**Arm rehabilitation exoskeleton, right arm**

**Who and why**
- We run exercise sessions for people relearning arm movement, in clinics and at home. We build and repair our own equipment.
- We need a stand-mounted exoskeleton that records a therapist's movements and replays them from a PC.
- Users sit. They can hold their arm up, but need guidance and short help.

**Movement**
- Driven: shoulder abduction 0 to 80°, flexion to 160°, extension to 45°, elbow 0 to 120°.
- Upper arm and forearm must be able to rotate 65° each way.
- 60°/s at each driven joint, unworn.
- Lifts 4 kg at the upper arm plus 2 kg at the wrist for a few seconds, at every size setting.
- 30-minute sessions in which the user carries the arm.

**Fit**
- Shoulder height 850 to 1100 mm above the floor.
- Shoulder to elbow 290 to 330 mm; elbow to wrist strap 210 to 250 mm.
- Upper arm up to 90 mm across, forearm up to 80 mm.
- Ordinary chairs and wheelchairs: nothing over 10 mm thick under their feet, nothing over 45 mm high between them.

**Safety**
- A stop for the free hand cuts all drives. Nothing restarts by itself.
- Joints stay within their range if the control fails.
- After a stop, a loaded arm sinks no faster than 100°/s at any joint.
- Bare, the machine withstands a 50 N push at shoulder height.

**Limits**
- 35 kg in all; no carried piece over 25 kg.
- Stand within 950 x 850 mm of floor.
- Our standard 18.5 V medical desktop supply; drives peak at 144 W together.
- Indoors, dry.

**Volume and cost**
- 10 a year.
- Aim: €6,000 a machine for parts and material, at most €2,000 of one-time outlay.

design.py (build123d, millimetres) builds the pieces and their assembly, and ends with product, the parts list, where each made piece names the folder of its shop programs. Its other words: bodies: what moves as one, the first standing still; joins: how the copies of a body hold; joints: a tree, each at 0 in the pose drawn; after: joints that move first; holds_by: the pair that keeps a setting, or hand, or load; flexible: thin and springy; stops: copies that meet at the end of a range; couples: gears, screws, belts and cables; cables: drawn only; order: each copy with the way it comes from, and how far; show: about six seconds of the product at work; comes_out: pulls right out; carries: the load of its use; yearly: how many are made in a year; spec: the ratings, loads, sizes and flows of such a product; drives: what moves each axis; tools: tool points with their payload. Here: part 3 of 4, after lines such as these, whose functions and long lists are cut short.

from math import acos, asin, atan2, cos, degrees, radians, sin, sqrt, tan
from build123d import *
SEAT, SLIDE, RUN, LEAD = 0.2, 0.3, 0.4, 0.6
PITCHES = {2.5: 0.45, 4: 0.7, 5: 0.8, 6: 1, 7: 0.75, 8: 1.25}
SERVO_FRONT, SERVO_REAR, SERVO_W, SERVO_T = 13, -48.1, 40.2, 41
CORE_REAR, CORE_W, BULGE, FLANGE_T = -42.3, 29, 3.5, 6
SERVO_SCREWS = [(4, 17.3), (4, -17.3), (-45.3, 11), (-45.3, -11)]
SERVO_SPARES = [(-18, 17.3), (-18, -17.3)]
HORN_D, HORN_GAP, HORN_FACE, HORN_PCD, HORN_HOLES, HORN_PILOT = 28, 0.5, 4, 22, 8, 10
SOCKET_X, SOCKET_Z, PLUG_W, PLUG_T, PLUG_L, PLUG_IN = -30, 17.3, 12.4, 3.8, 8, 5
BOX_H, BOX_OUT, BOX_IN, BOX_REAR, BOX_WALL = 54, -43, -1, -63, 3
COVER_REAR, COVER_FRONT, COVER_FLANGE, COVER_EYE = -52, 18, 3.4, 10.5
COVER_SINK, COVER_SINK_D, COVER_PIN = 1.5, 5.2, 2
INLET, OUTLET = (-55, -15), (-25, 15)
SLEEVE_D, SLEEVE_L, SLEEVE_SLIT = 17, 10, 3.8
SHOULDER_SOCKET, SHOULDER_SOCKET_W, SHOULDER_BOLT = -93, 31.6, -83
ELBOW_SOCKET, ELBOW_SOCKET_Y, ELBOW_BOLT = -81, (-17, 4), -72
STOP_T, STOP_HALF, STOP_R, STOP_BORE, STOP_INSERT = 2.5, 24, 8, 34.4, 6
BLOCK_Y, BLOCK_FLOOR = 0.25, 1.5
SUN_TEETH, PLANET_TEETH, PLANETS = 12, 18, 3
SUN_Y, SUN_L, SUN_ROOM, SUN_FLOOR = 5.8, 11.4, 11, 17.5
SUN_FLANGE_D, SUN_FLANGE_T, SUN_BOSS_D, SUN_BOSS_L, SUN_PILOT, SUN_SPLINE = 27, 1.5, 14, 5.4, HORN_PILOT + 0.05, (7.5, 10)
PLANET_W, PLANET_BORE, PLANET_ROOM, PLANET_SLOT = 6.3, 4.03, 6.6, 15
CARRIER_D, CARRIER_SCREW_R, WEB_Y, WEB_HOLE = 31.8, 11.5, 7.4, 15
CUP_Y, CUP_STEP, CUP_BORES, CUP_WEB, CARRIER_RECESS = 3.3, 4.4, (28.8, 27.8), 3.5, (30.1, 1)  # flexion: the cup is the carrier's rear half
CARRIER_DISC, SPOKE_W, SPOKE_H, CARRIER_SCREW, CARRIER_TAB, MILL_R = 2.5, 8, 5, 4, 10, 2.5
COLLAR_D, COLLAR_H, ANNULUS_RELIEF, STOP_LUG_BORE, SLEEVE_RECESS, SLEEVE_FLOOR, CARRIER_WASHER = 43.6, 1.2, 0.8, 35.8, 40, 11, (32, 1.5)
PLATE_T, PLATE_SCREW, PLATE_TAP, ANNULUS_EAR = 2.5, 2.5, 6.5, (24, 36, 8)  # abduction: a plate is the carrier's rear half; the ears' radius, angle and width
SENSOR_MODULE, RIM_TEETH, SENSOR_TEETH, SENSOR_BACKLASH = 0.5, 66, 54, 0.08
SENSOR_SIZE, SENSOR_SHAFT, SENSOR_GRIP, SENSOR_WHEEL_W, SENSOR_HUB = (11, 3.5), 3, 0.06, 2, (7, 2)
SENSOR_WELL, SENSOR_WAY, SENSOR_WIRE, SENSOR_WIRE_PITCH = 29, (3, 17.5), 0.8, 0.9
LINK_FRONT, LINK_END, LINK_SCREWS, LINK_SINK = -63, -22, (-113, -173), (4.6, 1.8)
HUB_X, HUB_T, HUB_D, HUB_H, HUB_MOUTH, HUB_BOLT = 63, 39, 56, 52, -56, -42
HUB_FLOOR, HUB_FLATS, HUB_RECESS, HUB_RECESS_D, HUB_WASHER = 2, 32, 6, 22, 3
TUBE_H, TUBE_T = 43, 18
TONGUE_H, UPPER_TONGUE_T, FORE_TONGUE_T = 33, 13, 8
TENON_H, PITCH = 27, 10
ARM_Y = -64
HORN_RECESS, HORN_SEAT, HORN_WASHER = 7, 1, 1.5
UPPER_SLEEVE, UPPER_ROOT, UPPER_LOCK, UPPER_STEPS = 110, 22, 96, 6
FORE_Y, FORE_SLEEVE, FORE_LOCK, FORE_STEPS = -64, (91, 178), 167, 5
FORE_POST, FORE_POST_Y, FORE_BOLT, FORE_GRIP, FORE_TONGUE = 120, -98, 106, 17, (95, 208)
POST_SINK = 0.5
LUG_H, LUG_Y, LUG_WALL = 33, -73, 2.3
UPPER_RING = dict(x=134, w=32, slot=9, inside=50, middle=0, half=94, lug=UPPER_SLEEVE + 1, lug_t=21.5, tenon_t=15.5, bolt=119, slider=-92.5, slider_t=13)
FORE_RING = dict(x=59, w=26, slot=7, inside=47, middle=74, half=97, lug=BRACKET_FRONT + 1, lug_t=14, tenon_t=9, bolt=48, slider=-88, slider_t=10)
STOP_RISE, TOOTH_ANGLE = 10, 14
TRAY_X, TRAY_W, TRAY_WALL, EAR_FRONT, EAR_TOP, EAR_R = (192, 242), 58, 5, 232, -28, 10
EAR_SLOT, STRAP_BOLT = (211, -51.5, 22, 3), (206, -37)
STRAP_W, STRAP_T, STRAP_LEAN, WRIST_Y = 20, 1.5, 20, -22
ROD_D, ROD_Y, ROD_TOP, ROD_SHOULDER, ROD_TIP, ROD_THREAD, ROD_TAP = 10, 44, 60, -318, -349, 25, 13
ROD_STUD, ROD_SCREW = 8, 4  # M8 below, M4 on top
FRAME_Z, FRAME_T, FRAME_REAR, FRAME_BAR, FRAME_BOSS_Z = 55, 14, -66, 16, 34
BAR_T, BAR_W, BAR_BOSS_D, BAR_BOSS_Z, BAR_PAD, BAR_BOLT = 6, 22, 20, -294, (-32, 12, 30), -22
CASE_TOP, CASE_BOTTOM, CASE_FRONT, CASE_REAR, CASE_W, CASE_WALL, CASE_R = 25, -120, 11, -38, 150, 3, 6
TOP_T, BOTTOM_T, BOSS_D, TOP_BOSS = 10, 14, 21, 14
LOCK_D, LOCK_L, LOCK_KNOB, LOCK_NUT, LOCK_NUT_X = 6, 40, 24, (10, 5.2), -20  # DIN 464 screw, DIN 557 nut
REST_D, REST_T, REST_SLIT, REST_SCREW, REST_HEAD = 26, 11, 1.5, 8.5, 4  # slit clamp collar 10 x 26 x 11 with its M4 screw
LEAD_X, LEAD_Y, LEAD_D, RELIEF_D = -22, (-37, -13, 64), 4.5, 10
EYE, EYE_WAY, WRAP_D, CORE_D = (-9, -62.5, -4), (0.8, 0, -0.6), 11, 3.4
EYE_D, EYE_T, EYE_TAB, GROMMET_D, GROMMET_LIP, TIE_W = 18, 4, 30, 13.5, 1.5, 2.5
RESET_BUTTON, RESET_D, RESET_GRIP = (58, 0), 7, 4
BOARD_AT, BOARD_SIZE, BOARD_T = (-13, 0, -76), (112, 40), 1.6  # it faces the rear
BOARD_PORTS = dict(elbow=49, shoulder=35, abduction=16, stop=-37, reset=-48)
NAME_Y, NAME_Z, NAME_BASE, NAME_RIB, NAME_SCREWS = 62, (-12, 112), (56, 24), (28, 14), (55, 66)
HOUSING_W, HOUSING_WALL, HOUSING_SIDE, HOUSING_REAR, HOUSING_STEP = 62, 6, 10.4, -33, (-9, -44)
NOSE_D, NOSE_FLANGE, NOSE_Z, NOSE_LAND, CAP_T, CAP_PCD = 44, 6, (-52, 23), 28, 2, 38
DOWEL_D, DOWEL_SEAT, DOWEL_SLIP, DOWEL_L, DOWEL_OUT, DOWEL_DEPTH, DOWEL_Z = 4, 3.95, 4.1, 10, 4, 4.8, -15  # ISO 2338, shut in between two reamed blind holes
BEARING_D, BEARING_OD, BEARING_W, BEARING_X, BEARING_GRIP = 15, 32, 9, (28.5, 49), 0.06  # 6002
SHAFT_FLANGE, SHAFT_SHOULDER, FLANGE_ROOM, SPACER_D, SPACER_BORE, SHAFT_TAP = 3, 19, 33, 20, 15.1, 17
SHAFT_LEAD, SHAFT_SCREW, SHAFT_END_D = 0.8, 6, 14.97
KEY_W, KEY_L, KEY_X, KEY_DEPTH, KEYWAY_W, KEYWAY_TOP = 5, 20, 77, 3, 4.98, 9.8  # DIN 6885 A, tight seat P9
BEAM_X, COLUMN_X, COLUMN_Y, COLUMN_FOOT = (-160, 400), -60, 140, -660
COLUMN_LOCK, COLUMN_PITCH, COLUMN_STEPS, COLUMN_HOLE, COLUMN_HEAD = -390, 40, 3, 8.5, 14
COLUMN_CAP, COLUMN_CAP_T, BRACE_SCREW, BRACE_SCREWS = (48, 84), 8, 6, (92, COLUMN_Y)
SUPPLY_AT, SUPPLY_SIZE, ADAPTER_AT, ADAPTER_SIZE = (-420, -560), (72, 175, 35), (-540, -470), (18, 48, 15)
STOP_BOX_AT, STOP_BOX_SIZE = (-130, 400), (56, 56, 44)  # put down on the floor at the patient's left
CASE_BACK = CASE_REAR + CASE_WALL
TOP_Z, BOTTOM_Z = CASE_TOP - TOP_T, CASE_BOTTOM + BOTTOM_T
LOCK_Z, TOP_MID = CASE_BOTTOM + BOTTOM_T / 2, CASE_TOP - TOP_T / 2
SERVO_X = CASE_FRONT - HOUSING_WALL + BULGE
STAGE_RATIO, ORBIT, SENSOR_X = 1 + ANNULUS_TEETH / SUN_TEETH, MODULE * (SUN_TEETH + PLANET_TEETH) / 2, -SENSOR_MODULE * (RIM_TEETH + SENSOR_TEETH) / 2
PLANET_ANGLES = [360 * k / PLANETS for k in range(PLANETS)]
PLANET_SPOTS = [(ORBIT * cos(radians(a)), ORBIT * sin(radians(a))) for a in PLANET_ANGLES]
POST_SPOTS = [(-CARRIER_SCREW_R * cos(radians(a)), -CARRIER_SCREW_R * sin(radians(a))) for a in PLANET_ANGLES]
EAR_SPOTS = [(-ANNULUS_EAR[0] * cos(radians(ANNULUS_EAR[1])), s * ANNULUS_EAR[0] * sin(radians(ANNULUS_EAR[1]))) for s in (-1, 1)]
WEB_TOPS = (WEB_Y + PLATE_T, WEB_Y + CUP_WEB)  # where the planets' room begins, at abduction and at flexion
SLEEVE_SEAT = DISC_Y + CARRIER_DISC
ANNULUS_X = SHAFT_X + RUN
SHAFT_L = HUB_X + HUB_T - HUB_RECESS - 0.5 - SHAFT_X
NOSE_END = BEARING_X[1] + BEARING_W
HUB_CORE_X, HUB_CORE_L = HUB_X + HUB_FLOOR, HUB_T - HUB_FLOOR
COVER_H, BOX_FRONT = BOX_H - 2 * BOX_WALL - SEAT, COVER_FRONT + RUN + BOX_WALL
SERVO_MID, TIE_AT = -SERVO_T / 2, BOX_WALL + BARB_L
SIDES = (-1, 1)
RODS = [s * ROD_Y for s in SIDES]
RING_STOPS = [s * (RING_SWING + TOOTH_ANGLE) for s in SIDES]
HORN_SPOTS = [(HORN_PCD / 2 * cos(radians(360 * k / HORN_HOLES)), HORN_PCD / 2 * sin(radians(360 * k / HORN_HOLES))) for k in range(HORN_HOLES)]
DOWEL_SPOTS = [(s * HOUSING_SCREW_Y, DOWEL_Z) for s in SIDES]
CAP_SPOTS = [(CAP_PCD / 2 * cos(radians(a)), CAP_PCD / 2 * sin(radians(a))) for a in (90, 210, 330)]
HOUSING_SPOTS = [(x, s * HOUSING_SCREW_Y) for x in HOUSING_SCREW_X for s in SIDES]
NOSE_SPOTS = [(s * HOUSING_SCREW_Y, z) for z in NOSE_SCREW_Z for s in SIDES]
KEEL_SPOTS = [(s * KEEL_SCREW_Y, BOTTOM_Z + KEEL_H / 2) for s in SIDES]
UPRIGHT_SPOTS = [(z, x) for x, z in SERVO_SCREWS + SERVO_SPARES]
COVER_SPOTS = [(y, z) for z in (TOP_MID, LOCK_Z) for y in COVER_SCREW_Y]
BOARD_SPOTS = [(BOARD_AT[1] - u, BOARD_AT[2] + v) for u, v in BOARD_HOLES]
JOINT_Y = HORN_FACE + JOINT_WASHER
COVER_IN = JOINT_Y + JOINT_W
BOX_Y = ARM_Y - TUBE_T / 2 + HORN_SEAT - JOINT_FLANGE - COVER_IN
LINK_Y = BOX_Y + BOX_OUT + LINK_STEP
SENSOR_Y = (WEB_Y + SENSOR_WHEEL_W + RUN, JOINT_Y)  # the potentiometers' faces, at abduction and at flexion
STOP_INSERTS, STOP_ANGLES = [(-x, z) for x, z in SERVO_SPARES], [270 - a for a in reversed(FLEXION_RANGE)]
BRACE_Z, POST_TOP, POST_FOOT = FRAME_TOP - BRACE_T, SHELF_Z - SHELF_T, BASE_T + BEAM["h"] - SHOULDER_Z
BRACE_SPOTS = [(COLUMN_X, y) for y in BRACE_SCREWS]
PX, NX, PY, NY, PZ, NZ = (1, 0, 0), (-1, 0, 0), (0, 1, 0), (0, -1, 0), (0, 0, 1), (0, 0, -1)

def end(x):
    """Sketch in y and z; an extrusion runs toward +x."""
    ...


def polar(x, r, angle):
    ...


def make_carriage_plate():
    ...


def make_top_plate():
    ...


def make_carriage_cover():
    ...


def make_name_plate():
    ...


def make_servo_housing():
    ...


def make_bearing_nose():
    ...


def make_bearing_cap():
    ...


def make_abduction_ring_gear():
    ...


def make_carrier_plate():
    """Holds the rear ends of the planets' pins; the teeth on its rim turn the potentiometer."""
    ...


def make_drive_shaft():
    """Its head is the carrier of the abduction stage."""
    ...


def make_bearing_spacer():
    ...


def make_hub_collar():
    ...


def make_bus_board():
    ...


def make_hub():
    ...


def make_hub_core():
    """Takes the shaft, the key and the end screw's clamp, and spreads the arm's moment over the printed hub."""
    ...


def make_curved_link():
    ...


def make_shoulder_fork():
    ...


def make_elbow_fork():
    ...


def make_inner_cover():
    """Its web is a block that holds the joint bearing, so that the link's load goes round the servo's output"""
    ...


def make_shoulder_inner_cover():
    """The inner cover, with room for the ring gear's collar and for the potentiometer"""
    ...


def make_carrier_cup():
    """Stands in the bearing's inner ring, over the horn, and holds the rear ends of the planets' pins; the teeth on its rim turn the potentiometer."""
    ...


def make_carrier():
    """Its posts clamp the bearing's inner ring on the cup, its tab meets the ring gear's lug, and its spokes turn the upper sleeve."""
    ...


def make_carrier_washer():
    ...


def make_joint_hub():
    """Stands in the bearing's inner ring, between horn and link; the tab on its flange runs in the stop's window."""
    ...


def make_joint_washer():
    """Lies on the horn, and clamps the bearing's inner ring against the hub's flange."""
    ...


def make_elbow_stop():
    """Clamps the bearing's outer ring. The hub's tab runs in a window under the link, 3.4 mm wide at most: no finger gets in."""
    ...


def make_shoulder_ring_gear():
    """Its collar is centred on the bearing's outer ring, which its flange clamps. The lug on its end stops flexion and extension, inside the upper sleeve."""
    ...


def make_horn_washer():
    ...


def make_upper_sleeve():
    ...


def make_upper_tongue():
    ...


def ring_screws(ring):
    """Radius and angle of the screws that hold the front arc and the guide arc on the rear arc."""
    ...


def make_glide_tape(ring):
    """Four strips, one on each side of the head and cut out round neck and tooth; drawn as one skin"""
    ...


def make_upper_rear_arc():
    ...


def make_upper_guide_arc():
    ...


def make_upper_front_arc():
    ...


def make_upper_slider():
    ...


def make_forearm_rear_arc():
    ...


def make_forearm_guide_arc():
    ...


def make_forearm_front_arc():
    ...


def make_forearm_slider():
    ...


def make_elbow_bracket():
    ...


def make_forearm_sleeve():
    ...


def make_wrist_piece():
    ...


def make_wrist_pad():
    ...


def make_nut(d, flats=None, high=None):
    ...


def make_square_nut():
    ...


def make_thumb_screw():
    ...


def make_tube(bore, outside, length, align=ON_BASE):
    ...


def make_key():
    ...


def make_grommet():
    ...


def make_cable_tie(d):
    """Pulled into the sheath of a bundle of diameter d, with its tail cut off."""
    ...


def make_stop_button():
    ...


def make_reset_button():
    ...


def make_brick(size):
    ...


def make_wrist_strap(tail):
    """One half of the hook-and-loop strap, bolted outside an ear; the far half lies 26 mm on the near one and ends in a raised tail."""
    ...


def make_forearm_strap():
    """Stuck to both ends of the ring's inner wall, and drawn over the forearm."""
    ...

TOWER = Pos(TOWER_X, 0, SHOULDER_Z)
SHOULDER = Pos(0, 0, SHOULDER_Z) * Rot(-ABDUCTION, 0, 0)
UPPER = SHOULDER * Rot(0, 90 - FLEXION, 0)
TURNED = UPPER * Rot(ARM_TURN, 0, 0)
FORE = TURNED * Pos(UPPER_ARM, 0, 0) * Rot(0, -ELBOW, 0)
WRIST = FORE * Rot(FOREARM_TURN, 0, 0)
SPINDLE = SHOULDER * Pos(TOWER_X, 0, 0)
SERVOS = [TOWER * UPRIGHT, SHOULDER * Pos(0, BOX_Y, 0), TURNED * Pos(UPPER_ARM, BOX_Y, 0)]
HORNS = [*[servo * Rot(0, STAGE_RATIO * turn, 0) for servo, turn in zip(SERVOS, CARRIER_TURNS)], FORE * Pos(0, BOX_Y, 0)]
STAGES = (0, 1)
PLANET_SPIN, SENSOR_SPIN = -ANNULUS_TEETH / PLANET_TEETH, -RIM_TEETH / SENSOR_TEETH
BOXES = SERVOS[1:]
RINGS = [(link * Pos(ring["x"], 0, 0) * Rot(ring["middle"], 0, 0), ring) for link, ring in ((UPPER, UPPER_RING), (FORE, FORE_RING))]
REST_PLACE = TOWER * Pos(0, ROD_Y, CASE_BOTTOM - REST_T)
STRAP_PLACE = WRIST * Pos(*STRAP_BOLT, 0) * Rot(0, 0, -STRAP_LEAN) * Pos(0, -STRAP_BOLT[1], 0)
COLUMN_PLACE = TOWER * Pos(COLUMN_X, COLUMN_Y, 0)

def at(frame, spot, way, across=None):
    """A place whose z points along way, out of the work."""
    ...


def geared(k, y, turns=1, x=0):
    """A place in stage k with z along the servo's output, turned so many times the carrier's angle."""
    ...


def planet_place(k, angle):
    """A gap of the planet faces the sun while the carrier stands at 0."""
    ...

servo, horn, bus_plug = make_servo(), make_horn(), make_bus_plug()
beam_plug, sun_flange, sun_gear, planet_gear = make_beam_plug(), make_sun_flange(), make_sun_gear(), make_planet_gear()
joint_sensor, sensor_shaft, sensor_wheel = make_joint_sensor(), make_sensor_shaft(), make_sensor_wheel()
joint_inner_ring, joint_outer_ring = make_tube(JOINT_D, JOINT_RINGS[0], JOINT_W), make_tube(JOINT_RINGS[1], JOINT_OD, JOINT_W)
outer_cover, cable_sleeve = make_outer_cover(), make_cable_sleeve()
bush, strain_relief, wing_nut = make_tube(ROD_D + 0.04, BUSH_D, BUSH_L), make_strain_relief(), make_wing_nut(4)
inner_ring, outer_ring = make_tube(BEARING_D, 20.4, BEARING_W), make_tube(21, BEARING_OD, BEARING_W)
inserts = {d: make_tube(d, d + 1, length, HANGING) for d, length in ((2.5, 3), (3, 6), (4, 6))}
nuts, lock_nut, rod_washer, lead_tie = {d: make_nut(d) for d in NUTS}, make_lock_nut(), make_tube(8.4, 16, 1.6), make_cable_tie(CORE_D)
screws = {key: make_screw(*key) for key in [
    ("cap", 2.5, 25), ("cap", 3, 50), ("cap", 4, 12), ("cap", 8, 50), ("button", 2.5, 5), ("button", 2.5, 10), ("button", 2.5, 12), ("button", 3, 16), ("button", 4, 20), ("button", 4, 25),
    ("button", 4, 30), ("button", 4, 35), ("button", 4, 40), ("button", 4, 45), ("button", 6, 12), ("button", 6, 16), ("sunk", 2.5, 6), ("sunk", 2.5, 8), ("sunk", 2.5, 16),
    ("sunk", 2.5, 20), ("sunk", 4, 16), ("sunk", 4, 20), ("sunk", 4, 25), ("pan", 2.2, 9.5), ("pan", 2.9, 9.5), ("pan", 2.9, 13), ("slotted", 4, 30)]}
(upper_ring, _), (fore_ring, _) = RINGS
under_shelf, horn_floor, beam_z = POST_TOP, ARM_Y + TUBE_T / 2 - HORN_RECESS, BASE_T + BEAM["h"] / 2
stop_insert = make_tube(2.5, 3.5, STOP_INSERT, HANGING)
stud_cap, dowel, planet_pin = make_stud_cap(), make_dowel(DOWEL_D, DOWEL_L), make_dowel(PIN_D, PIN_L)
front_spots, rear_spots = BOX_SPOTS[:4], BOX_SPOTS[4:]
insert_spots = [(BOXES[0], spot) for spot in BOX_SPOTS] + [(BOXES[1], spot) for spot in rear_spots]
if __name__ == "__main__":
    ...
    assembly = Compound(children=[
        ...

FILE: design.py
        at(REST_PLACE, (-REST_SCREW, REST_HEAD, REST_T / 2), PY) * screws["cap", 4, 12],  # Collar screw-1

        TOWER * make_carriage_plate(),  # Carriage plate-1
        TOWER * make_top_plate(),  # Top plate-1
        *[TOWER * Pos(0, y, z) * bush for z in (BOTTOM_Z, TOP_Z - TOP_BOSS) for y in RODS],  # Bush
        TOWER * make_servo_housing(),  # Servo housing-1
        *[TOWER * Pos(x, y, TOP_Z) * inserts[4] for x, y in HOUSING_SPOTS],  # Insert M4
        *[at(TOWER, (CASE_FRONT, y, z), PX) * inserts[4] for y, z in NOSE_SPOTS],  # Insert M4
        *[at(TOWER, (CASE_FRONT - HOUSING_WALL, y, z), PX) * inserts[4] for y, z in KEEL_SPOTS],  # Insert M4
        *[TOWER * Pos(x, y, CASE_TOP) * screws["sunk", 4, 16] for x, y in HOUSING_SPOTS],  # Top plate screw
        *[at(TOWER, (CASE_FRONT + NOSE_FLANGE, y, z), PX) * screws["cap", 4, 12] for y, z in NOSE_SPOTS],  # Housing screw
        *[at(TOWER, (CASE_FRONT, y, z), PX) * screws["cap", 4, 12] for y, z in KEEL_SPOTS],  # Housing screw
        *[at(TOWER, (CASE_FRONT, y, z), PX) * screws["button", 2.5, 12] for y, z in UPRIGHT_SPOTS],  # Servo screw
        *[at(TOWER, (CASE_FRONT + DOWEL_OUT, y, z), NX) * dowel for y, z in DOWEL_SPOTS],  # Dowel
        TOWER * make_bearing_nose(),  # Bearing nose-1
        *[at(TOWER, (x, 0, 0), PX) * outer_ring for x in BEARING_X],  # Bearing outer ring
        *[at(TOWER, (x, 0, 0), PX) * inner_ring for x in BEARING_X],  # Bearing inner ring
        TOWER * end(NOSE_END).location * make_bearing_cap(),  # Bearing cap-1
        *[at(TOWER, (NOSE_END + CAP_T, y, z), PX) * screws["pan", 2.2, 9.5] for y, z in CAP_SPOTS],  # Cap screw
        TOWER * Pos(CASE_FRONT, NAME_Y, 0) * make_name_plate(),  # Name plate-1
        *[at(TOWER, (CASE_FRONT, y, TOP_MID), NX) * inserts[3] for y in NAME_SCREWS],  # Insert M3
        *[at(TOWER, (CASE_BACK + 3.4, y, TOP_MID), NX) * screws["cap", 3, 50] for y in NAME_SCREWS],  # Name plate screw
        TOWER * make_carriage_cover(),  # Carriage cover-1
        *[at(TOWER, (CASE_REAR, y, z), NX) * screws["pan", 2.9, 13] for y, z in COVER_SPOTS],  # Carriage cover screw
        at(TOWER, BOARD_AT, NX, NY) * make_bus_board(),  # Bus board-1
        *[at(TOWER, (BOARD_AT[0] - BOARD_T, y, z), NX) * screws["pan", 2.9, 9.5] for y, z in BOARD_SPOTS],  # Board screw
        at(TOWER, (CASE_REAR, *RESET_BUTTON), NX, PY) * make_reset_button(),  # Reset button-1
        at(TOWER, (CASE_REAR, *RESET_BUTTON), NX) * make_nut(RESET_D, 10, 1.8),  # Reset nut-1
        *[at(TOWER, (LEAD_X, y, CASE_BOTTOM), NZ) * strain_relief for y in LEAD_Y],  # Strain relief
        at(TOWER, EYE, EYE_WAY) * make_grommet(),  # Grommet-1
        at(TOWER, EYE, EYE_WAY, PY) * Pos(0, 0, -EYE_T / 2 - GROMMET_LIP - TIE_W) * Rot(0, 0, -90) * make_cable_tie(WRAP_D),  # Wrap tie-1
        at(TOWER, (LOCK_NUT_X, ROD_Y, LOCK_Z), PX, PZ) * make_square_nut(),  # Height lock nut-1
        at(TOWER, (-ROD_D / 2 - LOCK_L, ROD_Y, LOCK_Z), NX) * make_thumb_screw(),  # Height lock screw-1
        Pos(*SUPPLY_AT, 0) * make_brick(SUPPLY_SIZE),  # Power supply-1
        Pos(*ADAPTER_AT, 0) * make_brick(ADAPTER_SIZE),  # Bus adapter-1
        Pos(*STOP_BOX_AT, 0) * make_brick(STOP_BOX_SIZE),  # Stop box-1
        Pos(*STOP_BOX_AT, STOP_BOX_SIZE[2]) * make_stop_button(),  # Stop button-1

        *[place * servo for place in SERVOS],  # Servo
        *[place * horn for place in HORNS],  # Servo horn
        *[place * Pos(SOCKET_X, SERVO_MID, -SOCKET_Z) * bus_plug for place in SERVOS],  # Bus plug

        *[geared(k, HORN_FACE, STAGE_RATIO) * sun_flange for k in STAGES],  # Sun flange
        *[geared(k, HORN_FACE + SUN_FLANGE_T, STAGE_RATIO) * Pos(x, y) * screws["button", 2.5, 5] for k in STAGES for x, y in HORN_SPOTS],  # Sun flange screw
        *[geared(k, SUN_Y, STAGE_RATIO) * sun_gear for k in STAGES],  # Sun gear
        *[planet_place(k, a) * planet_gear for k in STAGES for a in PLANET_ANGLES],  # Planet gear
        *[geared(k, WEB_Y + 0.1) * Pos(x, y, k * (CUP_WEB - PLATE_T)) * planet_pin for k in STAGES for x, y in PLANET_SPOTS],  # Planet pin
        *[geared(k, SENSOR_Y[k], 0, SENSOR_X) * joint_sensor for k in STAGES],  # Joint sensor
        *[geared(k, SENSOR_Y[k], SENSOR_SPIN, SENSOR_X) * sensor_shaft for k in STAGES],  # Sensor shaft
        *[geared(k, SENSOR_Y[k] - RUN - SENSOR_WHEEL_W, SENSOR_SPIN, SENSOR_X) * Rot(0, 0, 180 / SENSOR_TEETH) * sensor_wheel for k in STAGES],  # Sensor wheel

        geared(0, ANNULUS_X - SERVO_X, 0) * make_abduction_ring_gear(),  # Abduction ring gear-1
        *[at(geared(0, ANNULUS_X - SERVO_X, 0), (x, y, 0), NZ) * screws["pan", 2.9, 13] for x, y in EAR_SPOTS],  # Ring gear screw
        geared(0, WEB_Y) * make_carrier_plate(),  # Carrier plate-1
        *[at(geared(0, WEB_Y), (x, y, 0), NZ) * screws["sunk", PLATE_SCREW, 8] for x, y in POST_SPOTS],  # Carrier plate screw
        geared(0, WEB_TOPS[0]) * make_drive_shaft(),  # Drive shaft-1
        at(SPINDLE, (BEARING_X[0] + BEARING_W, 0, 0), PX) * make_bearing_spacer(),  # Bearing spacer-1
        at(SPINDLE, (NOSE_END, 0, 0), PX) * make_hub_collar(),  # Hub collar-1
        at(SPINDLE, (KEY_X, 0, BEARING_D / 2 - KEY_DEPTH), PZ, PX) * make_key(),  # Key-1
        SPINDLE * Pos(HUB_X, 0, 0) * make_hub(),  # Hub-1
        at(SPINDLE, (HUB_CORE_X, 0, 0), PX, PZ) * make_hub_core(),  # Hub core-1
        at(SPINDLE, (HUB_X + HUB_T - HUB_RECESS, 0, 0), PX) * make_tube(6.4, SPACER_D, HUB_WASHER),  # Hub washer-1
        at(SPINDLE, (HUB_X + HUB_T - HUB_RECESS + HUB_WASHER, 0, 0), PX) * screws["button", 6, 16],  # Hub screw-1
        SHOULDER * make_curved_link(),  # Curved link-1
        *[at(SHOULDER, (x, LINK_Y + LINK_SINK[1], 0), NY) * screws["pan", 2.2, 9.5] for x in LINK_SCREWS],  # Link screw
        at(SPINDLE, (HUB_X + HUB_T, HUB_BOLT, 0), PX) * screws["button", 4, 45],  # Hub bolt-1
        at(SPINDLE, (HUB_X, HUB_BOLT, 0), NX) * lock_nut,  # Hub nut-1

        BOXES[0] * make_shoulder_fork(),  # Shoulder fork-1
        BOXES[1] * make_elbow_fork(),  # Elbow fork-1
        at(BOXES[0], (SHOULDER_BOLT, BOX_OUT + SHOULDER_SOCKET_W, 0), PY) * screws["button", 4, 35],  # Link bolt-1
        at(BOXES[1], (ELBOW_BOLT, ELBOW_SOCKET_Y[1], 0), PY) * screws["button", 4, 25],  # Fork bolt-1
        at(BOXES[0], (SHOULDER_BOLT, BOX_OUT, 0), NY) * nuts[4],  # Fork nut-1
        at(BOXES[1], (ELBOW_BOLT, ELBOW_SOCKET_Y[0], 0), NY) * nuts[4],  # Fork nut-2
        *[box * outer_cover for box in BOXES],  # Outer cover
        BOXES[0] * make_shoulder_inner_cover(),  # Shoulder inner cover-1
        BOXES[1] * make_inner_cover(),  # Inner cover-1
        *[at(box, (x, BOX_OUT + COVER_SINK, z), NY) * screws["button", 2.5, 10] for box in BOXES for x, z in SERVO_SCREWS],  # Outer cover screw
        *[at(box, (x, BLOCK_FLOOR, z), PY) * screws["button", 2.5, 10] for box in BOXES for x, z in SERVO_SCREWS],  # Inner cover screw
        *[at(box, (0, JOINT_Y, 0), PY) * joint_outer_ring for box in BOXES],  # Joint outer ring
        *[at(link, (0, BOX_Y + JOINT_Y, 0), PY) * joint_inner_ring for link in (UPPER, FORE)],  # Joint inner ring
        geared(1, CUP_Y) * make_carrier_cup(),  # Carrier cup-1
        geared(1, COVER_IN) * make_carrier(),  # Carrier-1
        geared(1, COVER_IN, 0) * make_shoulder_ring_gear(),  # Shoulder ring gear-1
        at(HORNS[2], (0, HORN_FACE, 0), PY, NX) * make_joint_washer(),  # Joint washer-1
        at(HORNS[2], (0, COVER_IN, 0), PY, NX) * make_joint_hub(),  # Joint hub-1
        at(BOXES[1], (0, COVER_IN, 0), PY, PX) * make_elbow_stop(),  # Elbow stop-1
        *[at(box, (x, COVER_IN, z), PY) * stop_insert for box in BOXES for x, z in STOP_INSERTS],  # Stop insert
        *[at(box, (x, COVER_IN + STOP_T, z), PY) * screws["sunk", 2.5, 8] for box in BOXES for x, z in STOP_INSERTS],  # Stop screw
        *[at(box, (x, COVER_IN + STOP_T, z), PY) * screws["sunk", 2.5, 20] for box in BOXES for x, z in SERVO_SPARES],  # Long stop screw
        *[at(box, (x, y, s * COVER_H / 2), (0, 0, s)) * inserts[2.5] for box, (x, y, s) in insert_spots],  # Insert M2.5
        *[at(box, (x, y, s * BOX_H / 2), (0, 0, s)) * screws["sunk", 2.5, 6] for box, (x, y, s) in insert_spots],  # Box screw
        *[at(BOXES[1], (x, y, s * BOX_H / 2), (0, 0, s)) * screws["sunk", 2.5, 16] for x, y, s in front_spots],  # Long box screw
        *[at(BOXES[1], (x, y, s * (COVER_H / 2 - COVER_FLANGE)), (0, 0, -s), PX) * nuts[2.5] for x, y, s in front_spots],  # Box nut
        *[at(box, (INLET[0], BOX_OUT, INLET[1]), NY, PX) * cable_sleeve for box in BOXES],  # Cable sleeve
        at(BOXES[0], (BOX_FRONT, *OUTLET), PX, NZ) * cable_sleeve,  # Cable sleeve-3
        at(BOXES[0], (INLET[0], BOX_OUT + TIE_AT, INLET[1]), PY, PZ) * make_cable_tie(2 * CORE_D + RUN),  # Twin tie-1
        at(BOXES[0], (BOX_FRONT - TIE_AT, *OUTLET), NX, NZ) * lead_tie,  # Lead tie-1
        at(BOXES[1], (INLET[0], BOX_OUT + TIE_AT, INLET[1]), PY, PZ) * lead_tie,  # Lead tie-2

        UPPER * make_upper_sleeve(),  # Upper sleeve-1
        FORE * make_elbow_bracket(),  # Elbow bracket-1
        geared(1, SLEEVE_SEAT + SLEEVE_FLOOR) * make_carrier_washer(),  # Carrier washer-1
        *[geared(1, SLEEVE_SEAT + SLEEVE_FLOOR + CARRIER_WASHER[1]) * Pos(x, y) * screws["button", CARRIER_SCREW, 25] for x, y in POST_SPOTS],  # Carrier screw
        at(FORE, (0, horn_floor, 0), PY, PX) * make_horn_washer(),  # Horn washer-1
        *[at(FORE, (x, horn_floor + HORN_WASHER, z), PY) * screws["cap", 2.5, 25] for x, z in HORN_SPOTS],  # Horn screw
        UPPER * Pos(0, ARM_Y, 0) * make_upper_tongue(),  # Upper tongue-1
        upper_ring * make_upper_rear_arc(),  # Upper rear arc-1
        upper_ring * make_upper_guide_arc(),  # Upper guide arc-1
        upper_ring * make_upper_front_arc(),  # Upper front arc-1
        TURNED * Pos(UPPER_RING["x"], 0, 0) * make_upper_slider(),  # Upper slider-1
        TURNED * Pos(UPPER_RING["x"], 0, 0) * make_glide_tape(UPPER_RING),  # Upper glide tape-1
        fore_ring * make_forearm_rear_arc(),  # Forearm rear arc-1
        fore_ring * make_forearm_guide_arc(),  # Forearm guide arc-1
        fore_ring * make_forearm_front_arc(),  # Forearm front arc-1
        WRIST * Pos(FORE_RING["x"], 0, 0) * make_forearm_slider(),  # Forearm slider-1
        WRIST * Pos(FORE_RING["x"], 0, 0) * make_glide_tape(FORE_RING),  # Forearm glide tape-1
        *[at(place, polar(0, r, a), NX) * screws["pan", 2.9, 13] for place, ring in RINGS for row in ring_screws(ring) for r, a in row],  # Ring screw
        *[at(upper_ring, polar(0, UPPER_RING["inside"] + STOP_RISE, a), NX) * screws["button", 4, 40] for a in RING_STOPS],  # Upper stop bolt
        *[at(fore_ring, polar(FORE_RING["w"], FORE_RING["inside"] + STOP_RISE, a), PX, (0, 2, -1)) * screws["slotted", 4, 30] for a in RING_STOPS],  # Forearm stop bolt
        *[at(upper_ring, polar(UPPER_RING["w"], UPPER_RING["inside"] + STOP_RISE, a), PX) * nuts[4] for a in RING_STOPS],  # Stop nut
        *[at(fore_ring, polar(0, FORE_RING["inside"] + STOP_RISE, a), NX, polar(0, 1, 90 - FORE_RING["middle"])) * nuts[4] for a in RING_STOPS],  # Stop nut
        at(UPPER, (UPPER_RING["bolt"], LUG_Y + UPPER_RING["lug_t"], 0), PY) * screws["sunk", 4, 25],  # Upper lug bolt-1
        at(FORE, (FORE_RING["bolt"], LUG_Y, 0), NY) * screws["button", 4, 20],  # Lug bolt-1
        at(UPPER, (UPPER_RING["bolt"], LUG_Y, 0), NY) * nuts[4],  # Lug nut-1
        at(FORE, (FORE_RING["bolt"], LUG_Y + FORE_RING["lug_t"], 0), PY) * nuts[4],  # Lug nut-2
        at(UPPER, (UPPER_LOCK, ARM_Y + TUBE_T / 2, 0), PY) * screws["button", 4, 30],  # Upper lock bolt-1
        at(WRIST, (FORE_LOCK, FORE_Y + TUBE_T / 2, 0), PY) * screws["button", 4, 25],  # Forearm lock bolt-1
        at(UPPER, (UPPER_LOCK, ARM_Y - TUBE_T / 2, 0), NY, (1, 0, 2)) * wing_nut,  # Wing nut-1
        at(WRIST, (FORE_LOCK, FORE_Y - TUBE_T / 2, 0), NY, PX) * wing_nut,  # Wing nut-2

        WRIST * make_forearm_sleeve(),  # Forearm sleeve-1
        at(WRIST, (FORE_BOLT, FORE_POST_Y + POST_SINK, 0), NY) * screws["sunk", 4, 20],  # Post bolt-1
        at(WRIST, (FORE_BOLT, FORE_POST_Y + FORE_GRIP, 0), PY) * nuts[4],  # Post nut-1
        WRIST * make_wrist_piece(),  # Wrist piece-1

        at(WRIST, (STRAP_BOLT[0], FORE_Y + FORE_TONGUE_T / 2 + TRAY_WALL, 0), PY, PX) * make_wrist_pad(),  # Wrist pad-1
        STRAP_PLACE * make_wrist_strap(False),  # Wrist hook strap-1
        STRAP_PLACE * make_wrist_strap(True),  # Wrist loop strap-1
        *[at(WRIST, (*STRAP_BOLT, s * (TRAY_W / 2 - TRAY_WALL)), (0, 0, -s)) * screws["button", 3, 16] for s in SIDES],  # Strap bolt
        *[at(WRIST, (*STRAP_BOLT, s * (TRAY_W / 2 + STRAP_T)), (0, 0, s)) * nuts[3] for s in SIDES],  # Strap nut
        FORE * Pos(FORE_RING["x"] + FORE_RING["w"] / 2, 0, 0) * make_forearm_strap(),  # Forearm strap-1
    ])


# The product

def spot(frame, *p):
    return [round(v, 3) for v in (frame * Pos(*p)).position]


def way(frame, v):
    return [round(c, 6) for c in (frame * Pos(*v)).position - frame.position]


def copies(name, first, last=None):
    """Name-first to Name-last; with one number, the first so many."""
    return [f"{name}-{k}" for k in (range(first, last + 1) if last else range(1, first + 1))]


def put(names, frame, source, travel):
    return {"put": [names] if isinstance(names, str) else names, "from": way(frame, source), "travel": travel}


def first(*names):
    return {"put": list(names)}


def tied(name):
    return {"put": [name], "in_place": "tied"}


def made(names, material, finish):
    return {name: {"folder": name.lower().replace(" ", "_"), "material": material, "finish": finish} for name in names}


def thread(male, d, start, stop):
    return {"male": male, "d": d, "pitch": PITCHES[d], "from": list(start), "to": list(stop)}


def stage(name, k, count):
    """The copies of that name in stage k."""
    return copies(name, k * count + 1, (k + 1) * count)


def sun_steps(k):
    return [put(f"Sun flange-{k + 1}", SERVOS[k], PY, 10), put(stage("Sun flange screw", k, HORN_HOLES), SERVOS[k], PY, 15), put(f"Sun gear-{k + 1}", SERVOS[k], PY, 10)]


def sensor_steps(k):
    """The wheel is pressed on with the shaft's other end backed, and goes in with the potentiometer in the middle of its track at the middle of the joint's range."""
    return [{"group": f"sensor {k + 1}", "steps": [first(f"Joint sensor-{k + 1}", f"Sensor shaft-{k + 1}"), put(f"Sensor wheel-{k + 1}", SERVOS[k], NY, 10)]},
            put(f"@sensor {k + 1}", SERVOS[k], NY, 35)]


def box_steps(k, box_inserts, inner, tie, on_horn, in_cover, joint):
    """Servo k + 1 is plugged in and goes between its covers; the joint's parts follow. All of it goes into the fork from the inner side, with the lead laid in the fork's notch."""
    box, pair, four = BOXES[k - 1], (2 * k - 1, 2 * k), (4 * k - 3, 4 * k)
    covers = [{"group": f"{side} cover {k}", "steps": [first(name), put(box_inserts[2 * i::4], box, NZ, 10), put(box_inserts[2 * i + 1::4], box, PZ, 10), *more]}
              for i, (side, name, more) in enumerate((("outer", f"Outer cover-{k}", []), ("inner", inner, [put(copies("Stop insert", *pair), box, PY, 10), *in_cover])))]
    return [*covers, {"group": f"covered servo {k}", "steps": [
        first(f"Servo-{k + 1}", f"Servo horn-{k + 1}"), put(f"Bus plug-{k + 1}", box, NX, 25), *on_horn,
        put(f"@outer cover {k}", box, NY, 40), put(copies("Outer cover screw", *four), box, NY, 15),
        put(f"@inner cover {k}", box, PY, 40), put(copies("Inner cover screw", *four), box, PY, 25), *joint]},
        tied(tie), put(f"@covered servo {k}", box, PY, 60)]


def bearing_steps(k, below, *above):
    """The joint bearing of box k with what lies below and above it, and the screws of the plate that clamps it."""
    box, pair = BOXES[k - 1], (2 * k - 1, 2 * k)
    return [put(below, box, PY, 20), put([f"Joint inner ring-{k}", f"Joint outer ring-{k}"], box, PY, 20), *[put(copy, box, PY, 20) for copy in above],
            put(copies("Stop screw", *pair) + copies("Long stop screw", *pair), box, PY, 25)]


def joint_parts(k):
    """What stands still with box k."""
    pair, four = (2 * k - 1, 2 * k), (4 * k - 3, 4 * k)
    return [f"Joint outer ring-{k}", *[copy for name in ("Stop insert", "Stop screw", "Long stop screw") for copy in copies(name, *pair)], *copies("Inner cover screw", *four)]


def stage_bodies(k, joint):
    return {f"{joint} sun": [f"Servo horn-{k + 1}", f"Sun flange-{k + 1}", f"Sun gear-{k + 1}", *stage("Sun flange screw", k, HORN_HOLES)],
            **{f"{joint} planet {i}": [planet] for i, planet in enumerate(stage("Planet gear", k, PLANETS), 1)},
            f"{joint} sensor": [f"Sensor shaft-{k + 1}", f"Sensor wheel-{k + 1}"]}


def stage_joints(k, joint, fixed, carrier):
    def hinge(name, on, place):
        return {"name": f"{joint} {name}", "type": "hinge", "on": on, "moves": f"{joint} {name}", "at": spot(place, 0, 0, 0), "axis": way(SERVOS[k], NY)}

    return [hinge("sun", fixed, SERVOS[k]), *[hinge(f"planet {i}", carrier, planet_place(k, a) * Pos(0, 0, PLANET_W / 2)) for i, a in enumerate(PLANET_ANGLES, 1)],
            hinge("sensor", fixed, geared(k, SENSOR_Y[k], 0, SENSOR_X))]


def stage_couples(k, joint, ring, rim):
    planets = stage("Planet gear", k, PLANETS)
    return [{"follows": f"{joint} sun", "drive": joint, "ratio": STAGE_RATIO, "between": [f"Sun gear-{k + 1}", planets[0]], "planet": True},
            *[{"follows": f"{joint} planet {i}", "drive": joint, "ratio": PLANET_SPIN, "between": [planet, ring], "planet": True} for i, planet in enumerate(planets, 1)],
            {"follows": f"{joint} sensor", "drive": joint, "ratio": SENSOR_SPIN, "between": [f"Sensor wheel-{k + 1}", rim]}]


def ring_steps(k, name):
    place = RINGS[k - 1][0]
    own, bolts, nuts = copies("Ring screw", 8 * k - 7, 8 * k), copies(f"{name} stop bolt", 2), copies("Stop nut", 2 * k - 1, 2 * k)
    near, far = (NX, PX) if k == 1 else (PX, NX)
    return {"group": f"{name} ring", "steps": [
        first(f"{name} rear arc-1"), put(f"{name} guide arc-1", place, PX, 30), put(own[4:], place, NX, 20),
        {"group": f"{name} slider", "steps": [first(f"{name} slider-1"), {"put": [f"{name} glide tape-1"], "in_place": "wound"}]}, put(f"@{name} slider", place, PX, 40),
        put(f"{name} front arc-1", place, PX, 100), put(own[:4], place, NX, 20), put(bolts, place, near, 50), put(nuts, place, far, 12)]}


def lead(d, finish, *points):
    """A cable through points given as (body, frame, place) or (body, frame, place, direction)."""
    return {"d": d, "finish": finish, "through": [[body, spot(frame, *p), *[way(frame, v) for v in heading]] for body, frame, p, *heading in points]}


WHITE, RED, BLACK, PAINT = "#f2efe3 plastic", "#d9301c plastic", "black plastic", "black paint"
SERVO_NAME = "bus servo, Dynamixel RX-64, 18.5 V, 2.6 A, 5.3 N m stall, gearbox 200:1, with position potentiometer and driver"
WORLD = Pos(0, 0, 0)
PLUG_REAR = (SOCKET_X + PLUG_IN - PLUG_L, SERVO_MID, -SOCKET_Z)
BOARD_FACE, BOARD_TOP, BOARD_BOTTOM = BOARD_AT[0] - BOARD_T, BOARD_AT[2] + BOARD_SIZE[1] / 2, BOARD_AT[2] - BOARD_SIZE[1] / 2


def port(name):
    return ("carriage", TOWER, (BOARD_FACE - 2.5, BOARD_AT[1] - BOARD_PORTS[name], BOARD_TOP), PZ)


def tower_loop(shift):
    """From the eye in the carriage to the sleeve on the shoulder box; shift moves a lead off the middle of the wrap."""
    (x, y, z), (inlet_x, inlet_z) = Vector(EYE) - Vector(EYE_WAY) * (EYE_T + TIE_W), INLET
    return [("carriage", TOWER, (x, y + shift, z), EYE_WAY), ("carriage", TOWER, (x + 20, y + shift, z - 15), EYE_WAY), ("carriage", TOWER, (44, -94 + shift, -44), (0.6, -0.7, -0.4)),
            ("carriage", TOWER, (109, -164 + shift, -74), (0.9, -0.5, 0)), ("shoulder link", SHOULDER, (-108, -190 + shift, -56), (0.9, -0.1, 0.4)),
            ("shoulder link", SHOULDER, (-60, -178, -24 + shift), (0.5, 0.8, 0.4)), ("shoulder link", BOXES[0], (inlet_x, BOX_OUT - SLEEVE_L, inlet_z + shift), PY)]


def arm_loop():
    """From the front of the shoulder box to the sleeve on the elbow box."""
    return [("shoulder link", BOXES[0], (BOX_FRONT + SLEEVE_L, *OUTLET), PX), ("shoulder link", SHOULDER, (92, -145, -11), (0.7, -0.6, -0.4)),
            ("shoulder link", SHOULDER, (153, -224, -71), (0.7, -0.6, -0.4)), ("shoulder link", SHOULDER, (240, -272, -102), (1, -0.1, -0.2)),
            ("elbow box", TURNED, (294, -254, 31), (0.1, 0.95, 0)), ("elbow box", TURNED, (265, -198, 14), (-0.55, 0.75, -0.35)), ("elbow box", BOXES[1], (INLET[0], BOX_OUT - SLEEVE_L, INLET[1]), PY)]


def to_plug(body, box, z):
    return [(body, box, (INLET[0], BOX_OUT + TIE_AT + TIE_W / 2, z), PY), (body, box, (INLET[0], -31, z), PY),
            (body, box, (INLET[0] + 10.5, SERVO_MID, -SOCKET_Z), PX), (body, box, PLUG_REAR, PX)]


def sensor_leads(k, body):
    """Three wires from the potentiometer's tags, round its wheel, into the servo's case."""
    y, z = SENSOR_Y[k] + SENSOR_SIZE[1] / 2, SENSOR_WAY[1] - SENSOR_WIRE - RUN
    return [lead(SENSOR_WIRE, "black rubber", *[(body, SERVOS[k], (SENSOR_X + wire * SENSOR_WIRE_PITCH, *p), heading) for p, heading in (
        ((y, SENSOR_SIZE[0] / 2), PZ), ((y, z - 4), PZ), ((y - 4, z), NY), ((-BULGE, z), NY))]) for wire in (-1, 0, 1)]


def floor_lead(y, *points):
    return lead(LEAD_D, "black rubber", ("carriage", TOWER, (LEAD_X, y, BOARD_BOTTOM), NZ), ("carriage", TOWER, (LEAD_X, y, CASE_BOTTOM - 4), NZ), *points)


UPPER_TRAVEL, FORE_TRAVEL = UPPER_STEPS * PITCH, FORE_STEPS * PITCH
SHOULDER_FIXED, ELBOW_FIXED, INNER_COVERS = joint_parts(1), joint_parts(2), ("Shoulder inner cover-1", "Inner cover-1")
BOX_INSERTS = copies("Insert M2.5", 12)
LOCKS = [("upper", "upper arm", UPPER, (UPPER_LOCK, ARM_Y, 0)), ("forearm", "forearm sleeve", WRIST, (FORE_LOCK, FORE_Y, 0))]
UNSCREWED, DRAWN, COLUMN_DRAWN, EASED = 18 * 360, 31, 54, 180
LOWEST, HIGHEST, TWIN = BAR_BOSS_Z + REST_T - CASE_BOTTOM, FRAME_BOSS_Z - CASE_TOP, (CORE_D + SEAT) / 2
JOINT_NAME = "crossed roller bearing 30 x 41 x 5 (RAU3005)"
SENSOR_NAME = "rotary potentiometer, servo type, 11 mm, 10 kohm, 330 degrees, knurled 3 mm shaft"
STOP_NAME = "emergency stop pendant for hand or foot, latching mushroom, 1 NC, 24 V 3 A"

product = {
    "name": "Arm rehabilitation exoskeleton",
    "yearly": 10,
    "pieces": {
        **made(["Base plate", "Base beam", "Post", "Column", "Shelf", "Brace"], "mild steel S235", PAINT),
        "Column cap": {"folder": "column_cap", "material": "mild steel S235", "finish": PAINT, "threads": [thread(False, BRACE_SCREW, (x, y, COLUMN_CAP_T), (x, y, 0)) for x, y in BRACE_SPOTS]},
        **made(["Bottom bar", "Top frame"], "ABS", BLACK),
        **made(["Clamp plate", "Carriage plate", "Top plate", "Carriage cover", "Hub", "Curved link", "Shoulder fork", "Elbow fork", "Outer cover", "Inner cover", "Shoulder inner cover", "Cable sleeve",
                "Upper sleeve", "Upper tongue", "Upper rear arc", "Upper guide arc", "Upper front arc", "Upper slider"], "ABS", WHITE),
        **made(["Servo housing", "Bearing nose", "Bearing cap", "Name plate", "Elbow bracket", "Forearm rear arc", "Forearm guide arc", "Forearm front arc", "Forearm slider",
                "Forearm sleeve", "Wrist piece"], "ABS", RED),
        **made(["Rod socket"], "alloy steel 42CrMo4", "blackened steel"),
        **made(["Bearing spacer", "Hub collar", "Hub core"], "aluminium 6061-T6", "aluminium"),
        **made(["Joint hub"], "aluminium 7075-T6", "aluminium"),
        **made(["Joint washer"], "stainless spring steel 301", "steel"),
        **made(["Elbow stop"], "structural steel S355", "zinc steel"),
        **made(["Sun gear", "Planet gear"], "case-hardening steel 16MnCr5", "blackened steel"),
        **made(["Sun flange", "Carrier", "Carrier plate", "Abduction ring gear"], "alloy steel 42CrMo4", "blackened steel"),
        **made(["Shoulder ring gear"], "alloy steel 42CrMo4", "zinc steel"),
        **made(["Sensor wheel"], "acetal (POM)", BLACK),
        **made(["Horn washer", "Carrier washer"], "stainless steel 304", "steel"),
        **made(["Wrist pad"], "foam", "black rubber"),
        **made(["Bus board"], "FR4", "green plastic"),
        "Guide rod": {"folder": "guide_rod", "material": "hardened shaft steel", "finish": "steel", "threads": [
            thread(True, ROD_STUD, (0, 0, ROD_TIP - ROD_SHOULDER), (0, 0, ROD_TIP - ROD_SHOULDER + ROD_THREAD)),
            thread(False, ROD_SCREW, (0, 0, ROD_TOP - ROD_SHOULDER), (0, 0, ROD_TOP - ROD_SHOULDER - ROD_TAP))]},
        "Drive shaft": {"folder": "drive_shaft", "material": "alloy steel 42CrMo4", "finish": "blackened steel", "threads": [
            thread(False, SHAFT_SCREW, (0, 0, SHAFT_L), (0, 0, SHAFT_L - SHAFT_TAP)), *[thread(False, PLATE_SCREW, (x, y, 0), (x, y, PLATE_TAP)) for x, y in POST_SPOTS]]},
        "Carrier cup": {"folder": "carrier_cup", "material": "alloy steel 42CrMo4", "finish": "blackened steel", "threads": [
            thread(False, CARRIER_SCREW, (x, y, WEB_TOPS[1] - CUP_Y), (x, y, WEB_Y - CUP_Y)) for x, y in POST_SPOTS]},
        "Planet pin": {"bought": "hardened and ground dowel pin ISO 8734 4 m6 x 12, 60 HRC", "finish": "steel", "material": "bearing steel 100Cr6", "grams": 1.2},
        "Joint sensor": {"bought": SENSOR_NAME, "finish": BLACK, "material": "PA6-GF30", "grams": 0.8},
        "Sensor shaft": {"bought": SENSOR_NAME, "finish": "steel", "material": "stainless steel 303", "grams": 0.4},
        "Servo": {"bought": SERVO_NAME, "finish": BLACK, "material": "PA6-GF30", "grams": 117, "threads": [
            thread(False, 2.5, (x, y, z), (x, y + s * FLANGE_T, z)) for y, s in ((-BULGE, -1), (BULGE - SERVO_T, 1)) for x, z in SERVO_SCREWS + SERVO_SPARES]},
        "Servo horn": {"bought": SERVO_NAME, "finish": "dark grey paint", "material": "aluminium 6061-T6", "grams": 8, "threads": [
            thread(False, 2.5, (x, HORN_FACE, z), (x, HORN_GAP, z)) for x, z in HORN_SPOTS]},
        "Bus plug": {"bought": "keyed plug, 4 pins at 2.5 mm, 3 A (Molex 5264)", "finish": "white plastic", "material": "PA6", "grams": 0.5},
        "Bearing inner ring": {"bought": "BEARING 6002"},
        "Bearing outer ring": {"bought": "BEARING 6002"},
        **{name: {"bought": JOINT_NAME, "finish": "steel", "material": "bearing steel 100Cr6", "grams": grams} for name, grams in (("Joint inner ring", 8), ("Joint outer ring", 13))},
        "Bush": {"bought": "wrapped plain bush, PTFE-lined, 10 x 12 x 20, ISO 3547", "finish": "steel", "material": "steel", "grams": 5},
        "Key": {"bought": "parallel key DIN 6885 A 5 x 5 x 20", "finish": "steel", "material": "steel C45", "grams": 3.7},
        "Rest collar": {"bought": "slit clamp collar 10 x 26 x 11", "finish": "blackened steel", "material": "steel", "grams": 33, "threads": [
            thread(False, 4, (-REST_SCREW, -REST_SLIT / 2, REST_T / 2), (-REST_SCREW, -REST_SCREW, REST_T / 2))]},
        "Stud cap": {"bought": "rubber thread cap for M8", "finish": "black rubber", "material": "rubber", "grams": 0.4},
        **{name: {"bought": "self-adhesive PTFE glide tape 0.5 mm, etched back", "finish": "white plastic", "material": "PTFE", "grams": grams, "flexible": True}
           for name, grams in (("Upper glide tape", 5), ("Forearm glide tape", 4))},
        "Beam plug": {"bought": "ribbed tube plug 50 x 30", "finish": BLACK, "material": "HDPE", "grams": 7},
        "Strain relief": {"bought": "strain-relief grommet, gripping a 4.5 mm cord", "finish": "black rubber", "material": "TPE", "grams": 1},
        "Grommet": {"bought": "rubber grommet, bore 11, for a 13.5 mm hole", "finish": "black rubber", "material": "rubber", "grams": 1},
        "Stop box": {"bought": STOP_NAME, "finish": "yellow plastic", "material": "PC", "grams": 90},
        "Stop button": {"bought": STOP_NAME, "finish": "red plastic", "material": "PC", "grams": 14},
        "Reset button": {"bought": "panel push button 7 mm, momentary, 1 NO, 24 V 0.5 A", "finish": BLACK, "material": "PA6", "grams": 3, "threads": [thread(True, RESET_D, (0, 0, 3), (0, 0, -RESET_GRIP))]},
        "Reset nut": {"bought": "panel nut M7 x 0.75", "finish": "zinc steel", "material": "steel", "grams": 0.6, "threads": [thread(False, RESET_D, (0, 0, 0), (0, 0, 1.8))]},
        "Power supply": {"bought": "desktop medical power supply 18.5 V 8.1 A 150 W, fused", "finish": BLACK, "material": "PC", "grams": 660},
        "Bus adapter": {"bought": "isolated USB to RS-485 adapter 5 V", "finish": BLACK, "material": "ABS", "grams": 12},
        "Wrist hook strap": {"bought": "hook tape, 20 mm", "finish": "black fabric", "material": "fabric", "grams": 1.5},
        "Wrist loop strap": {"bought": "loop tape, 20 mm", "finish": "black fabric", "material": "fabric", "grams": 1.5},
        "Forearm strap": {"bought": "hook-and-loop strap, 20 mm, with adhesive ends", "finish": "black fabric", "material": "fabric", "grams": 4},
        "Height lock screw": {"bought": "knurled thumb screw DIN 464 M6x40", "finish": "zinc steel", "material": "steel", "grams": 33, "threads": [thread(True, LOCK_D, (0, 0, 0), (0, 0, -LOCK_L))]},
        "Height lock nut": {"bought": "square nut DIN 557 M6", "finish": "zinc steel", "material": "steel", "grams": 3, "threads": [thread(False, LOCK_D, (0, 0, 0), (0, 0, LOCK_NUT[1]))]},
        **{name: {"bought": "cable tie 2.5 x 100", "finish": "white plastic", "material": "PA6", "grams": 0.2} for name in ("Wrap tie", "Twin tie", "Lead tie")},
        "Forearm stop bolt": {"bought": "slotted pan head screw ISO 1580 M4x30", "finish": "zinc steel", "material": "steel", "grams": 3.5, "threads": [thread(True, 4, (0, 0, 0), (0, 0, -30))]},
        "Hub washer": {"bought": "heavy washer 6.4 x 20 x 3", "finish": "zinc steel", "material": "steel", "grams": 6.6},
        # Machine screws that have no lock nut carry a nylon patch, since liquid threadlocker cracks ABS; the rod nuts take 5.5 N m. Patches are not drawn
        **{name: {"bought": size, "finish": "brass" if size.startswith("INSERT") else "zinc steel"} for size, names in {
            "ISO4762 M2.5x25": ["Horn screw"], "ISO4762 M3x50": ["Name plate screw"], "ISO4762 M4x12": ["Housing screw", "Collar screw"], "ISO4762 M8x50": ["Column lock bolt"],
            "ISO2338 4x10": ["Dowel"], "ISO7380 M2.5x5": ["Sun flange screw"], "ISO7380 M2.5x10": ["Outer cover screw", "Inner cover screw"], "ISO7380 M2.5x12": ["Servo screw"], "ISO7380 M3x16": ["Strap bolt"],
            "ISO7380 M4x20": ["Lug bolt"], "ISO7380 M4x25": ["Carrier screw", "Clamp bolt", "Fork bolt", "Forearm lock bolt"], "ISO7380 M4x30": ["Upper lock bolt"], "ISO7380 M4x35": ["Link bolt"],
            "ISO7380 M4x40": ["Upper stop bolt"], "ISO7380 M4x45": ["Hub bolt"], "ISO7380 M6x12": ["Brace screw"], "ISO7380 M6x16": ["Hub screw"],
            "ISO10642 M2.5x6": ["Box screw"], "ISO10642 M2.5x8": ["Stop screw", "Carrier plate screw"], "ISO10642 M2.5x16": ["Long box screw"], "ISO10642 M2.5x20": ["Long stop screw"],
            "ISO10642 M4x16": ["Top plate screw"], "ISO10642 M4x20": ["Frame screw", "Post bolt"], "ISO10642 M4x25": ["Upper lug bolt"],
            "TAPPING 2.2x9.5": ["Cap screw", "Link screw"], "TAPPING 2.9x9.5": ["Board screw"], "TAPPING 2.9x13": ["Carriage cover screw", "Ring screw", "Ring gear screw"],
            "ISO4032 M2.5": ["Box nut"], "ISO4032 M3": ["Strap nut"], "ISO4032 M4": ["Fork nut", "Stop nut", "Lug nut", "Post nut"], "ISO10511 M4": ["Clamp nut", "Hub nut"],
            "ISO4032 M8": ["Rod nut"], "ISO7089 M8": ["Rod washer"], "DIN315 M4": ["Wing nut"], "DIN315 M8": ["Column wing nut"],
            "INSERT M2.5x3": ["Insert M2.5"], "INSERT M2.5x6": ["Stop insert"], "INSERT M3x6": ["Insert M3"], "INSERT M4x6": ["Insert M4"],
        }.items() for name in names},
    },
    "bodies": {
        "stand": ["Base plate-1"],
        "column lock bolt": ["Column lock bolt-1"],
        "column wing nut": ["Column wing nut-1"],
        "column": ["Column-1", "Shelf-1", "Column cap-1", "Brace-1", "Bottom bar-1", "Top frame-1", *[copy for name in (
            "Brace screw", "Rod socket", "Guide rod", "Rod washer", "Rod nut", "Stud cap", "Clamp plate", "Clamp bolt", "Clamp nut", "Frame screw") for copy in copies(name, 2)]],
        "rest collar": ["Rest collar-1"],
        "collar screw": ["Collar screw-1"],
        "carriage": ["Carriage plate-1", "Top plate-1", "Servo housing-1", "Bearing nose-1", "Bearing cap-1", "Name plate-1", "Carriage cover-1", "Bus board-1", "Reset button-1", "Reset nut-1",
                     "Height lock nut-1", "Servo-1", "Bus plug-1", *copies("Bush", 4), *copies("Insert M4", 10), *copies("Top plate screw", 4), *copies("Housing screw", 6), *copies("Dowel", 2),
                     *copies("Servo screw", 6), *copies("Bearing outer ring", 2), *copies("Cap screw", 3), *copies("Insert M3", 2), *copies("Name plate screw", 2),
                     *copies("Carriage cover screw", 4), *copies("Board screw", 4), *copies("Strain relief", 3), "Grommet-1", "Wrap tie-1",
                     "Abduction ring gear-1", *copies("Ring gear screw", 2), "Joint sensor-1"],
        **stage_bodies(0, "abduction"),
        "height lock": ["Height lock screw-1"],
        "shoulder link": ["Curved link-1", "Carrier plate-1", *stage("Planet pin", 0, PLANETS), "Drive shaft-1", "Bearing spacer-1", "Hub collar-1", "Key-1", "Hub-1", "Hub core-1", "Hub washer-1", "Hub screw-1",
                          "Hub bolt-1", "Hub nut-1", "Shoulder fork-1", "Link bolt-1", "Fork nut-1", "Servo-2", "Bus plug-2", "Outer cover-1", "Shoulder inner cover-1", "Cable sleeve-1", "Cable sleeve-3",
                          "Twin tie-1", "Lead tie-1", *copies("Carrier plate screw", PLANETS), *copies("Link screw", 2), *copies("Bearing inner ring", 2), *copies("Outer cover screw", 4),
                          "Shoulder ring gear-1", "Joint sensor-2", *SHOULDER_FIXED, *BOX_INSERTS[:8], *copies("Box screw", 8)],
        **stage_bodies(1, "flexion"),
        "upper arm": ["Upper sleeve-1", "Carrier-1", "Carrier cup-1", "Carrier washer-1", "Joint inner ring-1", *stage("Planet pin", 1, PLANETS), *copies("Carrier screw", PLANETS)],
        "upper lock bolt": ["Upper lock bolt-1"],
        "upper wing nut": ["Wing nut-1"],
        "upper ring": ["Upper tongue-1", "Upper rear arc-1", "Upper guide arc-1", "Upper front arc-1", "Upper lug bolt-1", "Lug nut-1", *copies("Ring screw", 8), *copies("Upper stop bolt", 2), *copies("Stop nut", 2)],
        "elbow box": ["Upper slider-1", "Upper glide tape-1", "Elbow fork-1", "Fork bolt-1", "Fork nut-2", "Servo-3", "Bus plug-3", "Outer cover-2", "Inner cover-1", "Elbow stop-1", "Cable sleeve-2",
                      "Lead tie-2", *copies("Outer cover screw", 5, 8), *ELBOW_FIXED, *BOX_INSERTS[8:], *copies("Box screw", 9, 12),
                      *copies("Long box screw", 4), *copies("Box nut", 4)],
        "forearm ring": ["Elbow bracket-1", "Servo horn-3", "Horn washer-1", "Forearm rear arc-1", "Forearm guide arc-1", "Forearm front arc-1", "Lug bolt-1", "Lug nut-2", "Forearm strap-1",
                         "Joint inner ring-2", "Joint washer-1", "Joint hub-1", *copies("Horn screw", 8), *copies("Ring screw", 9, 16), *copies("Forearm stop bolt", 2), *copies("Stop nut", 3, 4)],
        "forearm sleeve": ["Forearm slider-1", "Forearm glide tape-1", "Forearm sleeve-1", "Post bolt-1", "Post nut-1"],
        "forearm lock bolt": ["Forearm lock bolt-1"],
        "forearm wing nut": ["Wing nut-2"],
        "wrist": ["Wrist piece-1", "Wrist pad-1", "Wrist hook strap-1", "Wrist loop strap-1", *copies("Strap bolt", 2), *copies("Strap nut", 2)],
    },
    "joins": [
        # MIG fillets; the beam is stitched on both sides
        ["Base beam-1", "Base plate-1", "weld"], ["Post-1", "Base beam-1", "weld"], ["Shelf-1", "Column-1", "weld"], ["Column cap-1", "Column-1", "weld"],
        *[[plug, "Base beam-1", "press"] for plug in copies("Beam plug", 2)],
        *[[f"Stud cap-{k}", f"Guide rod-{k}", "press"] for k in (1, 2)], *[[dowel, "Servo housing-1", "press"] for dowel in copies("Dowel", 2)],
        # The inserts are melted in with a hot tip and hold by their knurls
        *[[insert, host, "press"] for insert, host in zip(copies("Insert M4", 10), 8 * ["Servo housing-1"] + 2 * ["Carriage plate-1"])],
        *[[insert, "Name plate-1", "press"] for insert in copies("Insert M3", 2)],
        *[[insert, f"Outer cover-{k // 8 + 1}" if k % 4 < 2 else INNER_COVERS[k // 8], "press"] for k, insert in enumerate(BOX_INSERTS)],
        *[[insert, INNER_COVERS[k // 2], "press"] for k, insert in enumerate(copies("Stop insert", 4))],
        *[[relief, "Carriage plate-1", "snap"] for relief in copies("Strain relief", 3)], ["Grommet-1", "Top plate-1", "snap"],
        ["Cable sleeve-1", "Shoulder fork-1", "snap"], ["Cable sleeve-3", "Shoulder fork-1", "snap"], ["Cable sleeve-2", "Elbow fork-1", "snap"],
        *[[f"Bus plug-{k}", f"Servo-{k}", "press"] for k in (1, 2, 3)],
        *[[ring, "Drive shaft-1", "press"] for ring in copies("Bearing inner ring", 2)],
        ["Bearing outer ring-2", "Bearing nose-1", "press"], ["Bearing outer ring-1", "Bearing nose-1", "press"], ["Key-1", "Drive shaft-1", "press"],
        # The gears and the planets' pins are packed with a PAO grease that ABS bears
        *[[pin, carrier, "press"] for k, carrier in enumerate(("Drive shaft-1", "Carrier-1")) for pin in stage("Planet pin", k, PLANETS)],
        *[[f"Sensor wheel-{k}", f"Sensor shaft-{k}", "press"] for k in (1, 2)],
        # Epoxy under each potentiometer; it cures while a paper strip in the mesh sets the backlash
        ["Joint sensor-1", "Bearing nose-1", "glue"], ["Joint sensor-2", "Shoulder inner cover-1", "glue"],
        # Epoxy round the bushes, cured with the rods through them, and round the hub's core; an adhesive back on the pad and the glide tapes
        *[[bush, plate, "glue"] for bush, plate in zip(copies("Bush", 4), 2 * ["Carriage plate-1"] + 2 * ["Top plate-1"])],
        ["Hub core-1", "Hub-1", "glue"], ["Wrist pad-1", "Wrist piece-1", "glue"], *[[f"{name} glide tape-1", f"{name} slider-1", "glue"] for name in ("Upper", "Forearm")],
        # The strap peels off two adhesive hook pads to let the arm in
        ["Forearm strap-1", "Forearm front arc-1", "glue"],
    ],
    "joints": [
        # The column locks at 0, 40, 80 and 120; with the carriage that puts the shoulder axis at 837 to 1129 above the floor. Further up it lifts out, with all that it carries, for transport.
        {"name": "column height", "type": "slide", "on": "stand", "moves": "column", "at": spot(COLUMN_PLACE, 0, 0, COLUMN_LOCK), "axis": list(PZ), "range": [0, POST_TOP - COLUMN_FOOT],
         "comes_out": True, "after": {"column wing nut": UNSCREWED, "column lock bolt": COLUMN_DRAWN}, "holds_by": ["Column lock bolt-1", "Column-1"]},
        {"name": "column lock bolt", "type": "slide", "on": "stand", "moves": "column lock bolt", "at": spot(COLUMN_PLACE, 0, 0, COLUMN_LOCK), "axis": list(PX), "range": [0, COLUMN_DRAWN],
         "comes_out": True, "after": {"column wing nut": UNSCREWED}, "holds_by": ["Column lock bolt-1", "Column-1"]},
        {"name": "column wing nut", "type": "screw", "on": "column lock bolt", "moves": "column wing nut", "at": spot(COLUMN_PLACE, 0, 0, COLUMN_LOCK), "axis": list(NX), "pitch": PITCHES[8],
         "range": [0, UNSCREWED], "comes_out": True},
